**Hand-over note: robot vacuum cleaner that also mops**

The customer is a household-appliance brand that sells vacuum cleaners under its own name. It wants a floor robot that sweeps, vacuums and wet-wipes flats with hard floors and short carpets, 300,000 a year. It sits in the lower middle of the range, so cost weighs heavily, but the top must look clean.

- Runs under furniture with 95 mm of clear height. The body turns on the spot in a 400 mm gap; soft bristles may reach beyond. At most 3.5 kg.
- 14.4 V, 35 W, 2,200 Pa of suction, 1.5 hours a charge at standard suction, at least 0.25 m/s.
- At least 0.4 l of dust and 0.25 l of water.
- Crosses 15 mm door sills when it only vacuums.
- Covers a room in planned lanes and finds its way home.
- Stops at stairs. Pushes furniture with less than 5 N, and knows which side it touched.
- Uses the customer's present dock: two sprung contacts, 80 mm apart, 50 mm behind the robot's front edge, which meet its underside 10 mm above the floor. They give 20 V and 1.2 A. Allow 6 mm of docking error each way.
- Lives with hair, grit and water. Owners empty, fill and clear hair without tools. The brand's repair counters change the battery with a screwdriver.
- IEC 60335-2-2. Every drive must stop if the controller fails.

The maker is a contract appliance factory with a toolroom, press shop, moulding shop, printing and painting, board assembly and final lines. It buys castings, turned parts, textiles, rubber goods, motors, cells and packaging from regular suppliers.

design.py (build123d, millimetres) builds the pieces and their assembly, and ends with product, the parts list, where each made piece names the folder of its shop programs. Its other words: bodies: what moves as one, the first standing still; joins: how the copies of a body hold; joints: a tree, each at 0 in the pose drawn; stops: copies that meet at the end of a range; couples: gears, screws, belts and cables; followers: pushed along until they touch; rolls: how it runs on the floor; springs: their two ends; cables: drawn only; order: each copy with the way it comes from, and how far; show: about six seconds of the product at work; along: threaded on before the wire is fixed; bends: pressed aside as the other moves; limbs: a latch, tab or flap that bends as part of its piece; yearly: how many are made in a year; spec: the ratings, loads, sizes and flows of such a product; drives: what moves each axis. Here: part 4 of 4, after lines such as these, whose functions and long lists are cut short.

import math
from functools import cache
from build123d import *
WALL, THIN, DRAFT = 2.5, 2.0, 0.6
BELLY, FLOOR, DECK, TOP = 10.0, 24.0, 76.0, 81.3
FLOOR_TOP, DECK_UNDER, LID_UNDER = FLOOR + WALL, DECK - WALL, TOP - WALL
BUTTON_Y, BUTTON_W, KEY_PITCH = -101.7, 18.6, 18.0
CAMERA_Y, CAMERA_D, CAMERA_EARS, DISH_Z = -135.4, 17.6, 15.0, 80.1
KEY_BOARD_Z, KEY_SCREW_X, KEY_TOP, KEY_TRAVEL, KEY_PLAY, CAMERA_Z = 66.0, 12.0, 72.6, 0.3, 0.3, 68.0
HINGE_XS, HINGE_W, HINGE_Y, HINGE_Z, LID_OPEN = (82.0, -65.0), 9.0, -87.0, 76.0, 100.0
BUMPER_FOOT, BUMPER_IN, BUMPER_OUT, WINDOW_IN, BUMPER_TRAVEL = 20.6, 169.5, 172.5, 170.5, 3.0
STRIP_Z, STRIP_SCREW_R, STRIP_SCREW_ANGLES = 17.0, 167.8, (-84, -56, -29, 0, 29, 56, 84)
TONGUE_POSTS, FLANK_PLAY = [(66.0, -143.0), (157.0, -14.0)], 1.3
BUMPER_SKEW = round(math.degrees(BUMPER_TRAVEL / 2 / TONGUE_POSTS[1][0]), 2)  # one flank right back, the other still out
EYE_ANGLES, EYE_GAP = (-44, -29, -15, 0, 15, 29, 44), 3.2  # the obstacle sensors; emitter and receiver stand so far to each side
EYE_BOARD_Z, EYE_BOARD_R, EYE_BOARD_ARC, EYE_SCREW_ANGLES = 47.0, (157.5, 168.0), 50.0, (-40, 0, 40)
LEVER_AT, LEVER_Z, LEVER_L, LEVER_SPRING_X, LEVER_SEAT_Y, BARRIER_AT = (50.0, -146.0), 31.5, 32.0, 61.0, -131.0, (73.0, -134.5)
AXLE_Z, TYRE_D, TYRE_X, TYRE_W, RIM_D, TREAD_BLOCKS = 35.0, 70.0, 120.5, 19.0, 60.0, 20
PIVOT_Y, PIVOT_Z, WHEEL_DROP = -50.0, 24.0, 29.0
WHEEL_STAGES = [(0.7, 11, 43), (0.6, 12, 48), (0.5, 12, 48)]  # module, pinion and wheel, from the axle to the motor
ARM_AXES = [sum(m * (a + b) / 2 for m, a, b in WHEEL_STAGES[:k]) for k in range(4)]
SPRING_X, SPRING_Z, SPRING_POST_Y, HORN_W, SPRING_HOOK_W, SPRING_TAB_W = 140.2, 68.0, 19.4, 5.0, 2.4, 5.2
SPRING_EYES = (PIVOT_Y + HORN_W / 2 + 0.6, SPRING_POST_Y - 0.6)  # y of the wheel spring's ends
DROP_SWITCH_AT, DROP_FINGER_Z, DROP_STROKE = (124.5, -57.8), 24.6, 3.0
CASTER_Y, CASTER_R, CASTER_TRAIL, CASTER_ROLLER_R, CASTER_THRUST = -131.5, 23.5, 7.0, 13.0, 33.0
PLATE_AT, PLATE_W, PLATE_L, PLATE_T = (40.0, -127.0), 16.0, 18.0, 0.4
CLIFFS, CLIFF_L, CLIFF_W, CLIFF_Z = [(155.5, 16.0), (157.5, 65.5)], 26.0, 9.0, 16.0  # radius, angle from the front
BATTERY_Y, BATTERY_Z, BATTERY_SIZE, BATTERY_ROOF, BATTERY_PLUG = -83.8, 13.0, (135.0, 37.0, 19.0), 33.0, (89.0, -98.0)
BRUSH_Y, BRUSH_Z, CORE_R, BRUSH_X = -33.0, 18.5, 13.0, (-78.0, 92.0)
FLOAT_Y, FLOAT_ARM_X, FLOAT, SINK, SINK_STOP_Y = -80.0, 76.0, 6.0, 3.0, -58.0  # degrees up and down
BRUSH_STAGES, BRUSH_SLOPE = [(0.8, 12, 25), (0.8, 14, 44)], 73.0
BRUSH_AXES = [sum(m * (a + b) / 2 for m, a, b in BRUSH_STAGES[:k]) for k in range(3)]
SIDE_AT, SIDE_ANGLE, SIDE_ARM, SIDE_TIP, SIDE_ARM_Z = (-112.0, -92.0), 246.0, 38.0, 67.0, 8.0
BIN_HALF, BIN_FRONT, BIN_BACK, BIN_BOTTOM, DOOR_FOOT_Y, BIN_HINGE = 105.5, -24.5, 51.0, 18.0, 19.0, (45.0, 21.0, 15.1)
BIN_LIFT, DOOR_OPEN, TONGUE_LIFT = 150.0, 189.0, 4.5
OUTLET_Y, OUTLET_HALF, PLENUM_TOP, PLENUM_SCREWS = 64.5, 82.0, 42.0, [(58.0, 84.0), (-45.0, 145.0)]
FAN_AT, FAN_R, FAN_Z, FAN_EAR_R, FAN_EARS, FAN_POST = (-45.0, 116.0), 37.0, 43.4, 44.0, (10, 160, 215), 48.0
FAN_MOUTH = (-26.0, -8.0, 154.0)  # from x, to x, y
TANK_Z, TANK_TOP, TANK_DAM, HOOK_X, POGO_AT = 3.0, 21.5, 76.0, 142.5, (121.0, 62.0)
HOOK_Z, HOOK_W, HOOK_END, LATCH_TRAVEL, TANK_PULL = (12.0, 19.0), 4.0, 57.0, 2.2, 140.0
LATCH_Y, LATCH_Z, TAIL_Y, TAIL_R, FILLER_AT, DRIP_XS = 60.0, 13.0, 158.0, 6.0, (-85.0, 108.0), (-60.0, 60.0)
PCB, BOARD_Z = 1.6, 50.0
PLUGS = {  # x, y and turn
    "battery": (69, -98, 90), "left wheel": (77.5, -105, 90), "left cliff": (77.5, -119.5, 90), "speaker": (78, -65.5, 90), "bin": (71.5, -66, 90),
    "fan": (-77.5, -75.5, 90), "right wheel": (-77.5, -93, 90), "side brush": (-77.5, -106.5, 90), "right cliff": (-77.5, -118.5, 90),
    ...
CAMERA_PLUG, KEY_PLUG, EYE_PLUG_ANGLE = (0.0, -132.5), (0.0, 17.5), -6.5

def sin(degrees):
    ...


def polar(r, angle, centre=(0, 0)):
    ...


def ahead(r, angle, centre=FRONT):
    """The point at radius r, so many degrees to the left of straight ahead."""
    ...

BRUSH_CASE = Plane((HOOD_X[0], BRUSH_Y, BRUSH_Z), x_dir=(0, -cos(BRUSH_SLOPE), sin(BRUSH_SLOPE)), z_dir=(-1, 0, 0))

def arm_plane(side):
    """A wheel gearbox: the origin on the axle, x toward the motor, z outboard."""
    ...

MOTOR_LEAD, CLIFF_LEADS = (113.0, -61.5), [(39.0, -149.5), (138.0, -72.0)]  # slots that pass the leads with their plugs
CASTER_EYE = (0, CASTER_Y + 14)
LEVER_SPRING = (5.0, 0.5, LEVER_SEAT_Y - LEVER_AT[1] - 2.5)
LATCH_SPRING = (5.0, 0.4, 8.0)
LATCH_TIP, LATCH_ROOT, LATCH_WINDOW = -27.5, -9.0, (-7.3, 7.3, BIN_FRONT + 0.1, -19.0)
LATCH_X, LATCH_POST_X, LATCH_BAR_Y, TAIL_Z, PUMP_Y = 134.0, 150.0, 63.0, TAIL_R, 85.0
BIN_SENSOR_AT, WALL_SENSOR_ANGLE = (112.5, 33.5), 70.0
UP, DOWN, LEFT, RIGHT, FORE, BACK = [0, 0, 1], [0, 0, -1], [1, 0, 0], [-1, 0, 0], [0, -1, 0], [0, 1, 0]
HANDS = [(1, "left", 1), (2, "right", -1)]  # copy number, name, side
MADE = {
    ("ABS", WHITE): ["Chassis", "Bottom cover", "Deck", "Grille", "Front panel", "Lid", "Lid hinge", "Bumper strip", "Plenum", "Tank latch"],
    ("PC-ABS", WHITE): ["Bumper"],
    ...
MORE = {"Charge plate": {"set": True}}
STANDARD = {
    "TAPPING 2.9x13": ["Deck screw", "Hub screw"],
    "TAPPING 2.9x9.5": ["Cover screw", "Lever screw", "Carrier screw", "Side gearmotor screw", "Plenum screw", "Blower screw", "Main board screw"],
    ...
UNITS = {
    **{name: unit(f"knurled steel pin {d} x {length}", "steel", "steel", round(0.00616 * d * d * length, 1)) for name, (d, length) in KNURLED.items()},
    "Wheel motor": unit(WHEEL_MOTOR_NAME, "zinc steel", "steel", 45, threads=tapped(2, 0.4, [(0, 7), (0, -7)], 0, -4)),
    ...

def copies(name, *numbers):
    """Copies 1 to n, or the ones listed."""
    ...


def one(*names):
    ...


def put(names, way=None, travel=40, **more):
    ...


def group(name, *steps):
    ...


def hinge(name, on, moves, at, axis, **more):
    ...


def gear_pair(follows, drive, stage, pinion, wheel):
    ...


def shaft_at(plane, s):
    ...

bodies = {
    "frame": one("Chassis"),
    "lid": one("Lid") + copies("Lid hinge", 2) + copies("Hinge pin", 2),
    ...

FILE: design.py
joints = [
    hinge("lid", "frame", "lid", (0, HINGE_Y, HINGE_Z), LEFT, range=[0, LID_OPEN], holds_by="hand"),
    {"name": "bumper", "type": "turn-slide", "on": "frame", "moves": "bumper", "at": [0, TONGUE_POSTS[0][1], STRIP_Z + 1], "axis": BACK, "about": UP,
     "range": {"slide": [0, BUMPER_TRAVEL], "turn": [-BUMPER_SKEW, BUMPER_SKEW]}, "after": {"bumper.slide": BUMPER_TRAVEL / 2}},
    {"name": "button", "type": "slide", "on": "frame", "moves": "button", "at": [0, BUTTON_Y, TOP], "axis": DOWN, "range": [-KEY_PLAY, KEY_TRAVEL],
     "holds_by": one("Key plunger", "Key switch")},  # a finger at either end rocks it onto one switch
    hinge("caster swivel", "frame", "caster", (0, CASTER_Y, CASTER_THRUST), UP),
    hinge("caster roller", "caster", "caster roller", (0, CASTER_Y + CASTER_TRAIL, CASTER_ROLLER_R), LEFT),
    hinge("brush float", "frame", "brush housing", (0, FLOAT_Y, BRUSH_Z), LEFT, range=[-SINK, FLOAT], lifted=True, holds_by="load"),  # the floor carries it
    hinge("main brush", "brush housing", "main brush", (0, BRUSH_Y, BRUSH_Z), LEFT),
    hinge("brush cluster", "brush housing", "brush cluster", shaft_at(BRUSH_CASE, BRUSH_AXES[1]), LEFT),
    hinge("brush rotor", "brush housing", "brush rotor", shaft_at(BRUSH_CASE, BRUSH_AXES[2]), LEFT),
    hinge("side brush", "frame", "side brush", (*SIDE_AT, BELLY), UP),
    hinge("fan", "frame", "impeller", (*FAN_AT, FAN_Z + 20), UP),
    {"name": "bin", "type": "slide", "on": "frame", "moves": "bin", "at": [0, 20, 50], "axis": UP, "range": [0, BIN_LIFT], "after": {"lid": LID_OPEN}, "comes_out": True, "holds_by": "hand"},
    hinge("bin door", "bin", "bin door", (0, *BIN_HINGE[1:]), LEFT, range=[0, DOOR_OPEN], after={"lid": LID_OPEN, "bin": BIN_LIFT, "bin latch": TONGUE_LIFT}, holds_by=one("Bin door", "Bin")),
    {"name": "tank", "type": "slide", "on": "frame", "moves": "tank", "at": [0, LATCH_Y, LATCH_Z], "axis": BACK, "range": [0, TANK_PULL],
     "after": {"left latch": LATCH_TRAVEL, "right latch": LATCH_TRAVEL}, "comes_out": True, "holds_by": one("Tank latch", "Bottom cover")},
    hinge("tail wheel", "tank", "tail wheel", (0, TAIL_Y, TAIL_Z), LEFT),
]
limbs = [{"name": "bin latch", "of": "Bin-1", "box": [[-12, LATCH_TIP - 1, DECK + 0.5], [12, LATCH_ROOT, DECK + 3]], "at": [0, LATCH_ROOT, DECK + 1.5], "axis": RIGHT, "range": [0, TONGUE_LIFT],
          "after": {"lid": LID_OPEN}}]
stops = [
    {"joint": "lid", "at": 0, "between": one("Lid", "Deck")},
    {"joint": "lid", "at": LID_OPEN, "between": one("Lid hinge", "Deck")},
    {"joint": "bumper.slide", "at": 0, "between": one("Bumper strip", "Chassis")},
    {"joint": "bumper.slide", "at": BUMPER_TRAVEL, "between": one("Bumper strip", "Chassis")},
    {"joint": "button", "at": -KEY_PLAY, "between": one("Button", "Front panel")},
    {"joint": "button", "at": KEY_TRAVEL, "between": one("Key plunger", "Key switch")},
    {"joint": "brush float", "at": -SINK, "between": one("Brush housing", "Bottom cover")},
    {"joint": "brush float", "at": FLOAT, "between": one("Brush housing", "Chassis")},
    {"joint": "bin", "at": 0, "between": one("Bin", "Chassis")},
    {"joint": "bin door", "at": DOOR_OPEN, "between": one("Bin door", "Bin")},
    {"joint": "tank", "at": 0, "between": one("Tank", "Bottom cover")},
]
couples = [
    gear_pair("brush cluster", "main brush", BRUSH_STAGES[0], "Brush cluster-1", "Brush drive-1"),
    gear_pair("brush rotor", "brush cluster", BRUSH_STAGES[1], "Brush pinion-1", "Brush cluster-1"),
]
drives = [
    {"joint": "main brush", "by": one("Brush motor", "Brush motor shaft"), "rated": 0.05, "peak": 0.2, "speed": 7200},
    {"joint": "side brush", "by": one("Side gearmotor", "Side gearmotor shaft"), "rated": 0.03, "peak": 0.1, "speed": 900},
    {"joint": "fan", "by": one("Blower", "Impeller"), "rated": 0.008, "peak": 0.016, "speed": 102000},
]
joins = [
    [*one("Grille", "Deck"), "weld"],  # the grille is a piece of its own so that its holes have a straight pull
    [*one("Camera ring", "Front panel"), "glue"], [*one("Camera", "Camera holder"), "glue"], [*one("Light pipe", "Deck"), "glue"],
    [*one("Window", "Bumper"), "glue"], [*one("Rubbing strip", "Bumper"), "glue"],
    [*one("Caster stem", "Caster body"), "press"], [*one("Caster axle", "Caster body"), "press"], [*one("Caster mark", "Caster roller"), "press"],
    [*one("Brush pinion", "Brush motor shaft"), "press"], [*one("Brush gear pin", "Brush gear case"), "press"],
    ["Bearing outer ring-3", "Brush gear case-1", "press"], ["Bearing inner ring-3", "Brush drive-1", "press"],
    [*one("Roller cap", "Roller"), "weld"], [*one("Idle pin", "Roller cap"), "press"], [*one("Guard lip", "Guard"), "glue"],
    [*one("Guard", "Brush housing"), "snap"],  # a hand hooks the two front tabs in first and swings the latches home
    [*one("Duct frame", "Brush housing"), "weld"], [*one("Inlet gasket", "Chassis"), "press"], [*one("Screw cap", "Bottom cover"), "press"],
    [*one("Bin seal", "Bin"), "glue"], [*one("Filter", "Bin"), "press"], [*one("Bin magnet", "Bin"), "glue"],
    [*one("Filter gasket", "Plenum"), "glue"], [*one("Fan gasket", "Plenum"), "glue"], [*one("Plenum pad", "Chassis"), "glue"], [*one("Exhaust", "Blower"), "press"],
    [*one("Battery pad", "Chassis"), "glue"], [*one("Battery socket", "Chassis"), "press"],
    [*one("Battery plug", "Battery socket"), "press"],  # it holds by its contacts and a detent
    *[[small, "Chassis-1", "glue"] for small in one("Caster sensor", "Bin sensor", "Speaker")],
    [*one("Tank base", "Tank"), "weld"], [*one("Filler plug", "Tank"), "press"], [*one("Strainer", "Pump"), "press"],
    [*one("Cloth hem", "Cloth"), "sew"], [*one("Cloth hem", "Tank base"), "snap"],
    *[[tuft, "Side brush-1", "overmould"] for tuft in copies("Tuft", 3)],
    [*one("Side brush", "Side gearmotor shaft"), "snap"],  # pulled off by hand to clear hair
    *[[hood, "Bumper board-1", "glue"] for hood in copies("Eye hood", len(EYE_ANGLES))],
    *[[sensor, "Chassis-1", "press"] for sensor in copies("Cliff sensor", 4)],
    *[[grommet, "Blower-1", "press"] for grommet in copies("Blower grommet", 3)],
]
followers, springs, wheel_modules = [], [], []
for n, hand, side in HANDS:
    arm, wheel, plane, out, inward = f"{hand} arm", f"{hand} wheel", arm_plane(side), [side, 0, 0], [-side, 0, 0]
    box, cover, carrier = one(f"{hand.title()} gearbox", f"{hand.title()} gearbox cover", f"{hand.title()} carrier")
    pins, motor_screws = [f"Gear pin-{n}", f"Short gear pin-{n}"], copies("Wheel motor screw", 2 * n - 1, 2 * n)
    switch, plunger, bushes = f"Drop switch-{n}", f"Drop plunger-{n}", copies("Pivot bush", n, n + 2)
    cover_screws = copies("Gearbox screw", 3 * n - 2, 3 * n - 1, 3 * n)
    motor, shaft, pinion, first, second, axle, outer, inner, hub, tyre, hub_screw = (f"{name}-{n}" for name in (
        "Wheel motor", "Wheel motor shaft", "Wheel pinion", "First gear", "Second gear", "Axle gear", "Bearing outer ring", "Bearing inner ring", "Hub", "Tyre", "Hub screw"))
    bodies |= {arm: [box, cover, motor, outer, *pins, *bushes, *motor_screws, *cover_screws], wheel: [axle, inner, hub, tyre, hub_screw], f"{hand} second gear": [second],
               f"{hand} first gear": [first], f"{hand} rotor": [shaft, pinion], f"{hand} lever": [f"Bumper lever-{n}"], f"{hand} latch": [f"Tank latch-{n}"], f"{hand} drop switch": [plunger]}
    joints += [hinge(arm, "frame", arm, (side * TYRE_X, PIVOT_Y, PIVOT_Z), RIGHT, range=[0, WHEEL_DROP], lifted=True),
               hinge(wheel, arm, wheel, (side * TYRE_X, 0, AXLE_Z), LEFT),
               *(hinge(f"{hand} {name}", arm, f"{hand} {name}", shaft_at(plane, s), LEFT) for name, s in zip(("second gear", "first gear", "rotor"), ARM_AXES[1:])),
               hinge(f"{hand} lever", "frame", f"{hand} lever", (side * LEVER_AT[0], LEVER_AT[1], LEVER_Z), [0, 0, side], range=[0, 6]),
               {"name": f"{hand} drop switch", "type": "slide", "on": "frame", "moves": f"{hand} drop switch", "at": [side * DROP_SWITCH_AT[0], DROP_SWITCH_AT[1], DROP_FINGER_Z], "axis": UP,
                "range": [0, DROP_STROKE]},
               {"name": f"{hand} latch", "type": "slide", "on": "tank", "moves": f"{hand} latch", "at": [side * LATCH_POST_X, LATCH_BAR_Y, LATCH_Z], "axis": inward, "range": [0, LATCH_TRAVEL]}]
    stops += [{"joint": arm, "at": 0, "between": [cover, "Chassis-1"]}, {"joint": arm, "at": WHEEL_DROP, "between": [box, carrier]},
              *({"joint": f"{hand} latch", "at": at, "between": [f"Tank latch-{n}", "Tank base-1"]} for at in (0, LATCH_TRAVEL))]
    couples += [gear_pair(f"{hand} second gear", wheel, WHEEL_STAGES[0], second, axle),
                gear_pair(f"{hand} first gear", f"{hand} second gear", WHEEL_STAGES[1], first, second),
                gear_pair(f"{hand} rotor", f"{hand} first gear", WHEEL_STAGES[2], pinion, first)]
    drives.append({"joint": wheel, "by": [motor, shaft], "rated": 0.15, "peak": 0.5, "speed": 480})
    followers += [{"joint": f"{hand} lever", "between": [f"Bumper lever-{n}", "Bumper-1"], "toward": -1}, {"joint": f"{hand} drop switch", "between": [plunger, box], "toward": 1}]
    springs += [{"copy": f"Wheel spring-{n}", "from": ["frame", [side * SPRING_X, SPRING_EYES[1], SPRING_Z]], "to": [arm, [side * SPRING_X, SPRING_EYES[0], SPRING_Z]]},
                {"copy": f"Lever spring-{n}", "from": ["frame", [side * LEVER_SPRING_X, LEVER_SEAT_Y, LEVER_Z]],
                 "to": [f"{hand} lever", [side * LEVER_SPRING_X, LEVER_SEAT_Y - LEVER_SPRING[2], LEVER_Z]]},
                {"copy": f"Latch spring-{n}", "from": ["tank", [side * (LATCH_X - LATCH_SPRING[2]), LATCH_BAR_Y, LATCH_Z]], "to": [f"{hand} latch", [side * LATCH_X, LATCH_BAR_Y, LATCH_Z]]}]
    joins += [[outer, box, "press"], [inner, axle, "press"], [pinion, shaft, "press"], [tyre, hub, "overmould"], *([small, box, "press"] for small in pins + bushes),
              [f"Pivot pin-{n}", carrier, "press"], [f"Hinge pin-{n}", f"Lid hinge-{n}", "press"], [f"Door pin-{n}", "Bin-1", "press"],
              [f"Key switch-{n}", "Key board-1", "solder"], [f"Charge plate-{n}", "Chassis-1", "stake"], [f"Spring pin-{n}", "Chassis-1", "press"],
              [f"Tank contact-{n}", "Tank-1", "press"], [f"Hook strip-{n}", "Tank base-1", "glue"],
              [f"Lid hinge-{n}", "Lid-1", "weld"],  # the arms are pieces of their own so that the lid has no undercut
              [f"Wall sensor-{n}", "Window-1", "glue"], [f"Bump sensor-{n}", "Chassis-1", "press"], [switch, carrier, "press"],
              [f"Bristle row-{n}", "Roller-1", "press"], [f"Blade-{n}", "Roller-1", "overmould"],
              [f"Hose-{n}", "Pump-1", "press"], [f"Hose-{n}", f"Drip elbow-{n}", "press"], [f"Drip elbow-{n}", "Tank base-1", "press"],
              [f"Guard wire-{n}", "Guard-1", "glue"]]
    wheel_modules += [
        group(f"{hand} tyre on hub", put(hub), put(tyre, inward)),
        group(f"{hand} carrier with switch", put(carrier), put([switch, plunger], UP)),
        group(f"{hand} module", put(box), put(bushes[0], inward), put(bushes[1], out), put([outer, inner], out), put([motor, shaft], inward), put(motor_screws, out), put(pinion, out),
              put(pins, out), put(axle, out), put(first, out), put(second, out), put(cover, out), put(cover_screws, out), put(f"@{hand} tyre on hub", inward), put(hub_screw, inward),
              put(f"@{hand} carrier with switch", DOWN), put(f"Pivot pin-{n}", inward)),
        put(f"@{hand} module", DOWN, 80),
        group(f"{hand} sprung lever", put(f"Bumper lever-{n}"), put(f"Lever spring-{n}", BACK, 10)),
        put(f"@{hand} sprung lever", UP, 20),
    ]

order = [
    put("Chassis-1"),
    put(copies("Charge plate", 2) + one("Battery pad"), DOWN),
    put(copies("Spring pin", 2) + copies("Bump sensor", 2) + one("Caster sensor", "Bin sensor", "Speaker", "Plenum pad", "Battery socket"), UP, 60),
    put(one("Side gearmotor", "Side gearmotor shaft"), DOWN), put(copies("Side gearmotor screw", 3), DOWN),
    *wheel_modules,
    put(copies("Carrier screw", 4), DOWN), put(copies("Wheel spring", 2), UP),
    put(copies("Lever washer", 2), UP), put(copies("Lever screw", 2), UP),
    put(copies("Cliff sensor", 4), DOWN),  # their plugs and those of the drop switches go up through the slots in the floor
    group("brush module", put("Brush housing-1"), put("Brush gear case-1", RIGHT), put(copies("Brush case screw", 2), RIGHT),
          put(["Bearing outer ring-3", "Bearing inner ring-3"], RIGHT), put(one("Brush motor", "Brush motor shaft"), LEFT), put(copies("Brush motor screw", 2), RIGHT),
          put(one("Brush gear pin", "Brush drive", "Brush pinion"), RIGHT), put("Brush cluster-1", RIGHT), put("Brush gear cover-1", RIGHT), put(copies("Brush cover screw", 3), RIGHT),
          put("Duct-1", (0, 1, 1), 25), put("Duct frame-1", (0, 1, 1), 25)),
    put("@brush module", DOWN, 70), put("Inlet gasket-1", (0, 1, 1), 15),
    group("marked roller", put("Caster roller-1"), put("Caster mark-1", BACK)),
    group("caster", put("Caster body-1"), put("Caster stem-1", UP), put("@marked roller", DOWN), put("Caster axle-1", LEFT)),
    put("@caster", DOWN),
    group("air hood", put("Plenum-1"), put("Filter gasket-1", FORE), put("Fan gasket-1", UP)),
    put("@air hood", UP, 60), put(copies("Plenum screw", 2), UP),
    group("blower", put(one("Blower", "Impeller")), put(copies("Blower grommet", 3), UP), put("Exhaust-1", BACK)),
    put("@blower", UP), put(copies("Blower washer", 3), UP), put(copies("Blower screw", 3), UP),
    put("Main board-1", UP), put(copies("Main board screw", 4), UP),
    group("bin", put("Bin-1"), put("Bin magnet-1", RIGHT, 10), put("Filter-1", BACK), put("Bin seal-1", FORE), put("Bin door-1", FORE),
          put("Door pin-1", LEFT, 20), put("Door pin-2", RIGHT, 20)),
    put("@bin", UP, 70),
    group("lid", put("Lid-1"), put(copies("Lid hinge", 2), DOWN), put(copies("Hinge pin", 2), LEFT, 20)),
    group("keys", put("Key board-1"), put(["Key switch-1", "Key plunger-1"], UP), put(["Key switch-2", "Key plunger-2"], UP)),
    group("camera", put("Camera holder-1"), put("Camera-1", DOWN)),
    group("panel", put("Front panel-1"), put("Camera ring-1", UP), put(one("Button", "Camera lens"), DOWN)),
    group("top", put("Deck-1"), put(one("Grille", "Light pipe"), DOWN, 50), put("@lid", UP), put("@panel", UP), put(copies("Panel screw", 6), DOWN),
          put("@keys", DOWN), put("@camera", DOWN), put(copies("Key board screw", 2) + copies("Camera screw", 2), DOWN)),
    put("@top", UP, 70),  # the keys and the camera are plugged in while it is held there
    put(copies("Deck screw", 10), DOWN, 60),
    group("eyes", put("Bumper board-1"), put(copies("Eye hood", len(EYE_ANGLES)), UP)),
    group("window", put("Window-1"), put(copies("Wall sensor", 2), BACK), put("@eyes", UP), put(copies("Bumper board screw", 3), UP)),
    group("bumper", put("Bumper-1"), put("@window", FORE, 160), put("Rubbing strip-1", FORE, 160)),
    put("@bumper", FORE, 180),  # its lead is plugged in 70 mm before it is home
    put("Bumper strip-1", DOWN), put(copies("Strip screw", 7), DOWN),
    put(one("Battery", "Battery plug"), DOWN),
    put("Bottom cover-1", DOWN), put(copies("Cover screw", 6), DOWN), put("Screw cap-1", DOWN),
    group("roller", put("Roller-1"), put("Blade-1", FORE), put("Blade-2", BACK), put("Bristle row-1", UP), put("Bristle row-2", DOWN),
          put("Roller cap-1", LEFT), put("Idle pin-1", LEFT), put("End bearing-1", LEFT)),
    put("@roller", path=[[4.4, 0, 0], [0, 0, -50]]),
    group("guard", put("Guard-1"), put(copies("Guard wire", 2), DOWN), put("Guard lip-1", DOWN)),
    put("@guard", DOWN),
    group("side brush", put("Side brush-1"), *(put(f"Tuft-{k + 1}", (*polar(1, SIDE_ANGLE + 120 * k), 0), 10) for k in range(3))),
    put("@side brush", DOWN),
    group("pump", put("Pump-1"), put("Strainer-1", BACK), put("Hose-1", LEFT), put("Hose-2", RIGHT), put("Drip elbow-1", LEFT), put("Drip elbow-2", RIGHT)),
    group("plumbed base", put("Tank base-1"), put("@pump", UP), put("Tail wheel-1", UP)),  # it is tried with water before the shell is welded on
    group("mop", put("Cloth-1"), put("Cloth hem-1", UP)),
    group("tank", put("Tank-1"), put(copies("Tank contact", 2) + one("Filler plug"), UP), put(copies("Latch spring", 2), DOWN),
          put("Tank latch-1", LEFT, 50), put("Tank latch-2", RIGHT, 50), put("@plumbed base", DOWN), put(copies("Hook strip", 2), DOWN), put("@mop", DOWN)),
    put("@tank", BACK, TANK_PULL),  # the hooks push the latches in by the claws' ramps, and they spring out behind the barbs
]


def lead(d, finishes, *corners, start="frame", end="frame"):
    """One core for each finish, side by side along straight runs, and bent at each corner to over three diameters' radius. The ends ride on start and end."""
    spots, count = [Vector(c) for c in corners], len(finishes)
    ways = [(b - a).normalized() for a, b in zip(spots, spots[1:])]
    spread = d / 2 / sin(180 / count) if count > 1 else 0
    cores = []
    for k, finish in enumerate(finishes):
        aside = (ways[0].cross(ways[1]).normalized() * spread).rotate(Axis((0, 0, 0), ways[0]), 360 * k / count)
        points = [(spots[0] + aside, ways[0])]
        for corner, before, after in zip(spots[1:], ways, ways[1:]):
            angle = before.get_angle(after)
            back = max(max(3.2 * d + spread, 4) * math.tan(math.radians(angle) / 2), 1.5)
            points.append((corner - before * back + aside, before))
            aside = aside.rotate(Axis((0, 0, 0), before.cross(after)), angle)
            points.append((corner + after * back + aside, after))
        points.append((spots[-1] + aside, ways[-1]))
        owners = [start] + [start if start == end else "frame"] * (len(points) - 2) + [end]
        cores.append({"d": d, "finish": finish, "through": [[body, [round(v, 2) for v in at], [round(v, 3) for v in way]] for body, (at, way) in zip(owners, points)]})
    return cores


def from_plug(name, z, shift=0.0):
    """Up out of a plug of the main board."""
    x, y, _ = PLUGS[name]
    return (x + shift, y, BOARD_Z + PCB + 4), (x + shift, y, z)


def round_tower(side, z):
    """The way to the rear: along the front of a wheel tower, over its corner, and past the spring."""
    return [(side * 90, -61.5, z), (side * 101, -74, z - 7), (side * 119, -74, z - 7), (side * 132, -68, z), (side * 150, -50, z)]


def over_front_edge(name, z, shift=0.0):
    """From a plug on the main board's front edge down to level z."""
    plug, bend = from_plug(name, 64.5, shift)
    return [plug, bend, (bend[0], -143.6, 64.5), (bend[0], -143.6, z)]


# Supply rails
#   DOCK    20 V, 1.2 A from the charge plates. It feeds the BQ24610 charger (0.1 A into a flat pack, then 1 A up to 16.8 V; pack thermistor; timer), which needs no controller
#   VBAT    14.4 V (12 to 16.8) from the pack with its protection board, by 10 A plugs and 0.5 mm2 wire, through a 7 A fuse; 2.4 A running, 5.6 A with every drive at its limit
#   VSYS    VBAT behind the main switch, a P-channel transistor: the power key closes it and the controller holds it. Switched off, the robot takes 40 uA
#   +3V3    3.3 V, 1 A by the TPS5430 converter, from VSYS or DOCK, so that docking wakes the robot; 2.8 and 1.2 V for the camera come from it
# Drives and sensors, each with its driver or input and its cable; the 12 V motors get 70 % of a full pack at most
#   wheel motors and encoders   VSYS, two DRV8870 bridges, limited to 0.6 A; timer inputs    6 cores each
#   main brush motor            VSYS, DRV8870 bridge, limited to 2.2 A; 3 A plug             2 cores
#   side brush gear motor       VSYS, AO3400A switch with shunt, 0.4 A peak                  2 cores
#   blower                      VSYS, its own driver, 1.4 A; PWM and tachometer              4 cores
#   water pump                  +3V3, AO3400A switch, 0.15 A                                 a wire to each spring pin, and from each tank contact
#   cliff, bump, caster, bin    +3V3, inputs of the STM32F103                                3 cores each
#   wheel drop switches         inputs of the STM32F103; an open one stops all drives        2 cores each
#   obstacle, dock, wall        +3V3, STM32G030 on the bumper board, serial link             4 cores; 3 to each wall sensor
#   camera                      8-bit port of the ESP32-S3 module with 8 MB of RAM           flat cable
#   speaker                     +3V3, PAM8302 amplifier                                      2 cores
#   keys                        either stops all drives; a long press opens the main switch  5 cores
# Every driver's input is pulled low, and a reset or the watchdog lets the main switch open, so no drive runs without the controller.
RED, DARK, PALE, YELLOW, BLUE, GREEN = (f"{colour} rubber" for colour in ("red", "black", "white", "yellow", "blue", "green"))
TWO, THREE, FOUR, FIVE, SIX = ([RED, DARK, PALE, YELLOW, BLUE, GREEN][:count] for count in range(2, 7))
KEY_PLUG_Z, EYE_PLUG_Z, WALL_LEAD_R = KEY_BOARD_Z + PCB + 1.5, EYE_BOARD_Z + PCB + 1.5, sum(EYE_BOARD_R) / 2
cables = [
    # the battery's lead passes ahead of the left hinge and its ribs
    *lead(1.5, THREE, *from_plug("battery", 66), (73, -107, 70.5), (85, -107, 70.5), (*BATTERY_PLUG, 66), (*BATTERY_PLUG, FLOOR + 8)),
    *lead(1.5, THREE, (BATTERY_SIZE[0] / 2, BATTERY_PLUG[1], 17.3), (*BATTERY_PLUG, 14), (*BATTERY_PLUG, FLOOR - 2.2)),
    *lead(1.3, TWO, *from_plug("brush", 68.5), (-45, -61, 68.5), (-44, -54, 63.2), end="brush housing"),
    *lead(1.2, TWO, *from_plug("side brush", 65), (-91, -109, 65), (-91, -109, 47)),
    *lead(1.2, FOUR, *from_plug("fan", 65), (-88, -74, 65), (-101, -74, 59), (-119, -74, 59), (-132, -68, 68), (-150, -50, 68), (-150, 55, 69), (-105, FAN_AT[1], 69.3),
          (FAN_AT[0] - 14, FAN_AT[1], 69.3)),
    *lead(0.9, THREE, *from_plug("bin", 67.5), *round_tower(1, 67.5), (150, BIN_SENSOR_AT[1], 67.5), (BIN_SENSOR_AT[0] + 2, BIN_SENSOR_AT[1], 67.5)),
    *lead(0.9, TWO, *from_plug("speaker", 71.8), *round_tower(1, 71.8), (150, 50, 71.8), (110, 100, 45), (92.8, 115, 45), (92.8, 115, FLOOR_TOP + 6)),
    *lead(0.9, THREE, *over_front_edge("caster", 41.8), (PLUGS["caster"][0], CASTER_EYE[1], 41.8), (10, CASTER_EYE[1], 39.2), (5, CASTER_EYE[1], 39.2)),
    # the leads of bumper, keys and camera lie in service loops over the main board, each with 90 mm or more to spare
    *lead(0.9, FOUR, *from_plug("bumper", 64), (-18, -96, 64), (-30, -96, 64), (-30, -132, 64), (-18, -148, 64), (-18, -148, EYE_PLUG_Z), (*ahead(EYE_BOARD_R[0] + 2, EYE_PLUG_ANGLE), EYE_PLUG_Z),
          end="bumper"),
    *lead(0.8, FIVE, *from_plug("keys", 64), (36, -80, 64), (36, -122, 64), (24, -122, 64), (24, -74, KEY_PLUG_Z), (0, -74, KEY_PLUG_Z), (0, BUTTON_Y + KEY_PLUG[1], KEY_PLUG_Z)),
    *lead(0.3, ["#c98a2b plastic"], (0, CAMERA_Y - 2, CAMERA_Z - 1), (0, CAMERA_Y - 2, 63), (0, -90, 64.7), (0, -90, 55.5), (0, -147, 61.5), (0, -147, BOARD_Z + PCB + 1),
          (0, CAMERA_PLUG[1] - 4, BOARD_Z + PCB + 1)),
]
for n, hand, side in HANDS:
    wire, (px, py), (bx, by), (cx, cy), (ex, ey) = TWO[n - 1:n], POGO_AT, BARRIER_AT, *CLIFF_LEADS
    cables += [
        *lead(1, SIX, *from_plug(f"{hand} wheel", 63.6), (side * 93, PLUGS[f"{hand} wheel"][1], 63.6), (side * 93, -78, 63), (side * 104, -69.5, 70),
              (side * MOTOR_LEAD[0], -63, 69.5), (side * MOTOR_LEAD[0], -56, 60.4), end=f"{hand} arm"),
        *lead(0.9, THREE, *from_plug(f"front {hand} cliff", 64), (side * cx, cy, 64), (side * cx, cy, CLIFF_Z + 5)),
        *lead(0.9, THREE, *from_plug(f"{hand} cliff", 64), (side * 98, -119.5, 64), (side * 106, -76, 50), (side * (ex + 2), ey - 1, 46), (side * (ex + 2), ey - 1, CLIFF_Z + 5)),
        *lead(0.9, TWO, *from_plug(f"{hand} drop", 67.5), (side * 95, -113, 67.5), (side * 103, -75, 45), (side * (ex - 2.5), ey + 1, 41), (side * (ex - 2.5), ey + 1, 22.6),
              (side * 132, -64, 22.8), (side * DROP_SWITCH_AT[0], -64, 22.8), (side * DROP_SWITCH_AT[0], DROP_SWITCH_AT[1] - 2.8, 22.8)),
        *lead(0.9, THREE, *over_front_edge(f"{hand} bump", 46), (side * (bx - 3), by, 41), (side * (bx - 3), by, FLOOR_TOP + 8.5)),
        *lead(1.5, wire, *over_front_edge("charge", 45.5, side), (side * 27, -136.5, 45.5), (side * PLATE_AT[0], -134.5, 45.5), (side * PLATE_AT[0], -134.5, BELLY + 2 * PLATE_T + THIN)),
        *lead(1.2, wire, *from_plug("tank", 70, side), (side * 33, -60.5, 70), *round_tower(side, 70), (side * 152, 48, 70), (side * px, py, 50), (side * px, py, TANK_TOP + 8.3)),
        *lead(0.8, THREE, *((*ahead(WALL_LEAD_R + out, side * angle), EYE_PLUG_Z) for out, angle in ((0, 49.4), (0, 53), (4, 62), (5.5, WALL_SENSOR_ANGLE - 2))), start="bumper", end="bumper"),
        # in the tank: the pump's leads
        *lead(1, wire, (side * px, py, TANK_TOP - 4.5), (side * px, py, 11), (side * 114, 70.6, 11), (-17 + side * 7, 70.6, 11), (-17 + side * 1.5, 75, 11), (-17 + side * 1.5, PUMP_Y - 5, 11),
              start="tank", end="tank"),
    ]

product = {
    "name": "Robot vacuum and mop",
    "yearly": 300000,
    "pieces": {
        **{name: {"folder": name.lower().replace(" ", "_"), "material": material, "finish": finish, **MORE.get(name, {})} for (material, finish), names in MADE.items() for name in names},
        **{name: {"bought": size} for size, names in STANDARD.items() for name in names},
        **UNITS,
    },
    "bodies": bodies, "joins": joins, "joints": joints, "limbs": limbs, "stops": stops, "couples": couples, "followers": followers, "springs": springs, "drives": drives,
    "bends": [one("Duct", "Chassis"), one("Duct", "Inlet gasket"), one("Inlet gasket", "Bin door"), one("Bin seal", "Bin door"), one("Filter gasket", "Filter"), one("Filter gasket", "Bin")],
    "rolls": {"along": FORE, "wheels": [["left wheel", "Tyre-1"], ["right wheel", "Tyre-2"], ["caster roller", "Caster roller-1"], ["tail wheel", "Tail wheel-1"]]},
    "cables": cables, "order": order,
    "show": [
        {"move": {"button": KEY_TRAVEL}, "seconds": 0.2},
        {"move": {"button": 0}, "seconds": 0.2},
        {"move": {"roll": 300, "main brush": 1440, "side brush": 720, "fan": 2880}, "seconds": 2.5, "steady": True},
        {"move": {"bumper.slide": BUMPER_TRAVEL / 2, "bumper.turn": BUMPER_SKEW}, "seconds": 0.2},
        {"move": {"bumper.slide": BUMPER_TRAVEL, "bumper.turn": 0}, "seconds": 0.2},
        {"move": {"bumper.slide": 0, "roll": 200, "caster swivel": 180}, "seconds": 1},
        {"move": {"lid": LID_OPEN}, "seconds": 1},
        {"move": {"bin": 70}, "seconds": 0.8},
        {"move": {"bin": 0}, "seconds": 0.6},
        {"move": {"lid": 0}, "seconds": 0.8},
    ],
    "spec": {"size": [350, 353, 81.3], "grams": 3100, "volts": 14.4, "watts": 35, "run_hours": 1.5, "flows": [
        {"of": "air", "bar": 0.022, "in": [0, -15.5, 33], "out": [0, 35, 50], "bore": 12},  # from the brush into the bin
        {"of": "air", "bar": 0.022, "in": [0, OUTLET_Y + 5, 50], "out": [sum(FAN_MOUTH[:2]) / 2, FAN_MOUTH[2] + 6, FAN_Z + 11], "bore": 4},  # from the filter through the blower
    ]},
}
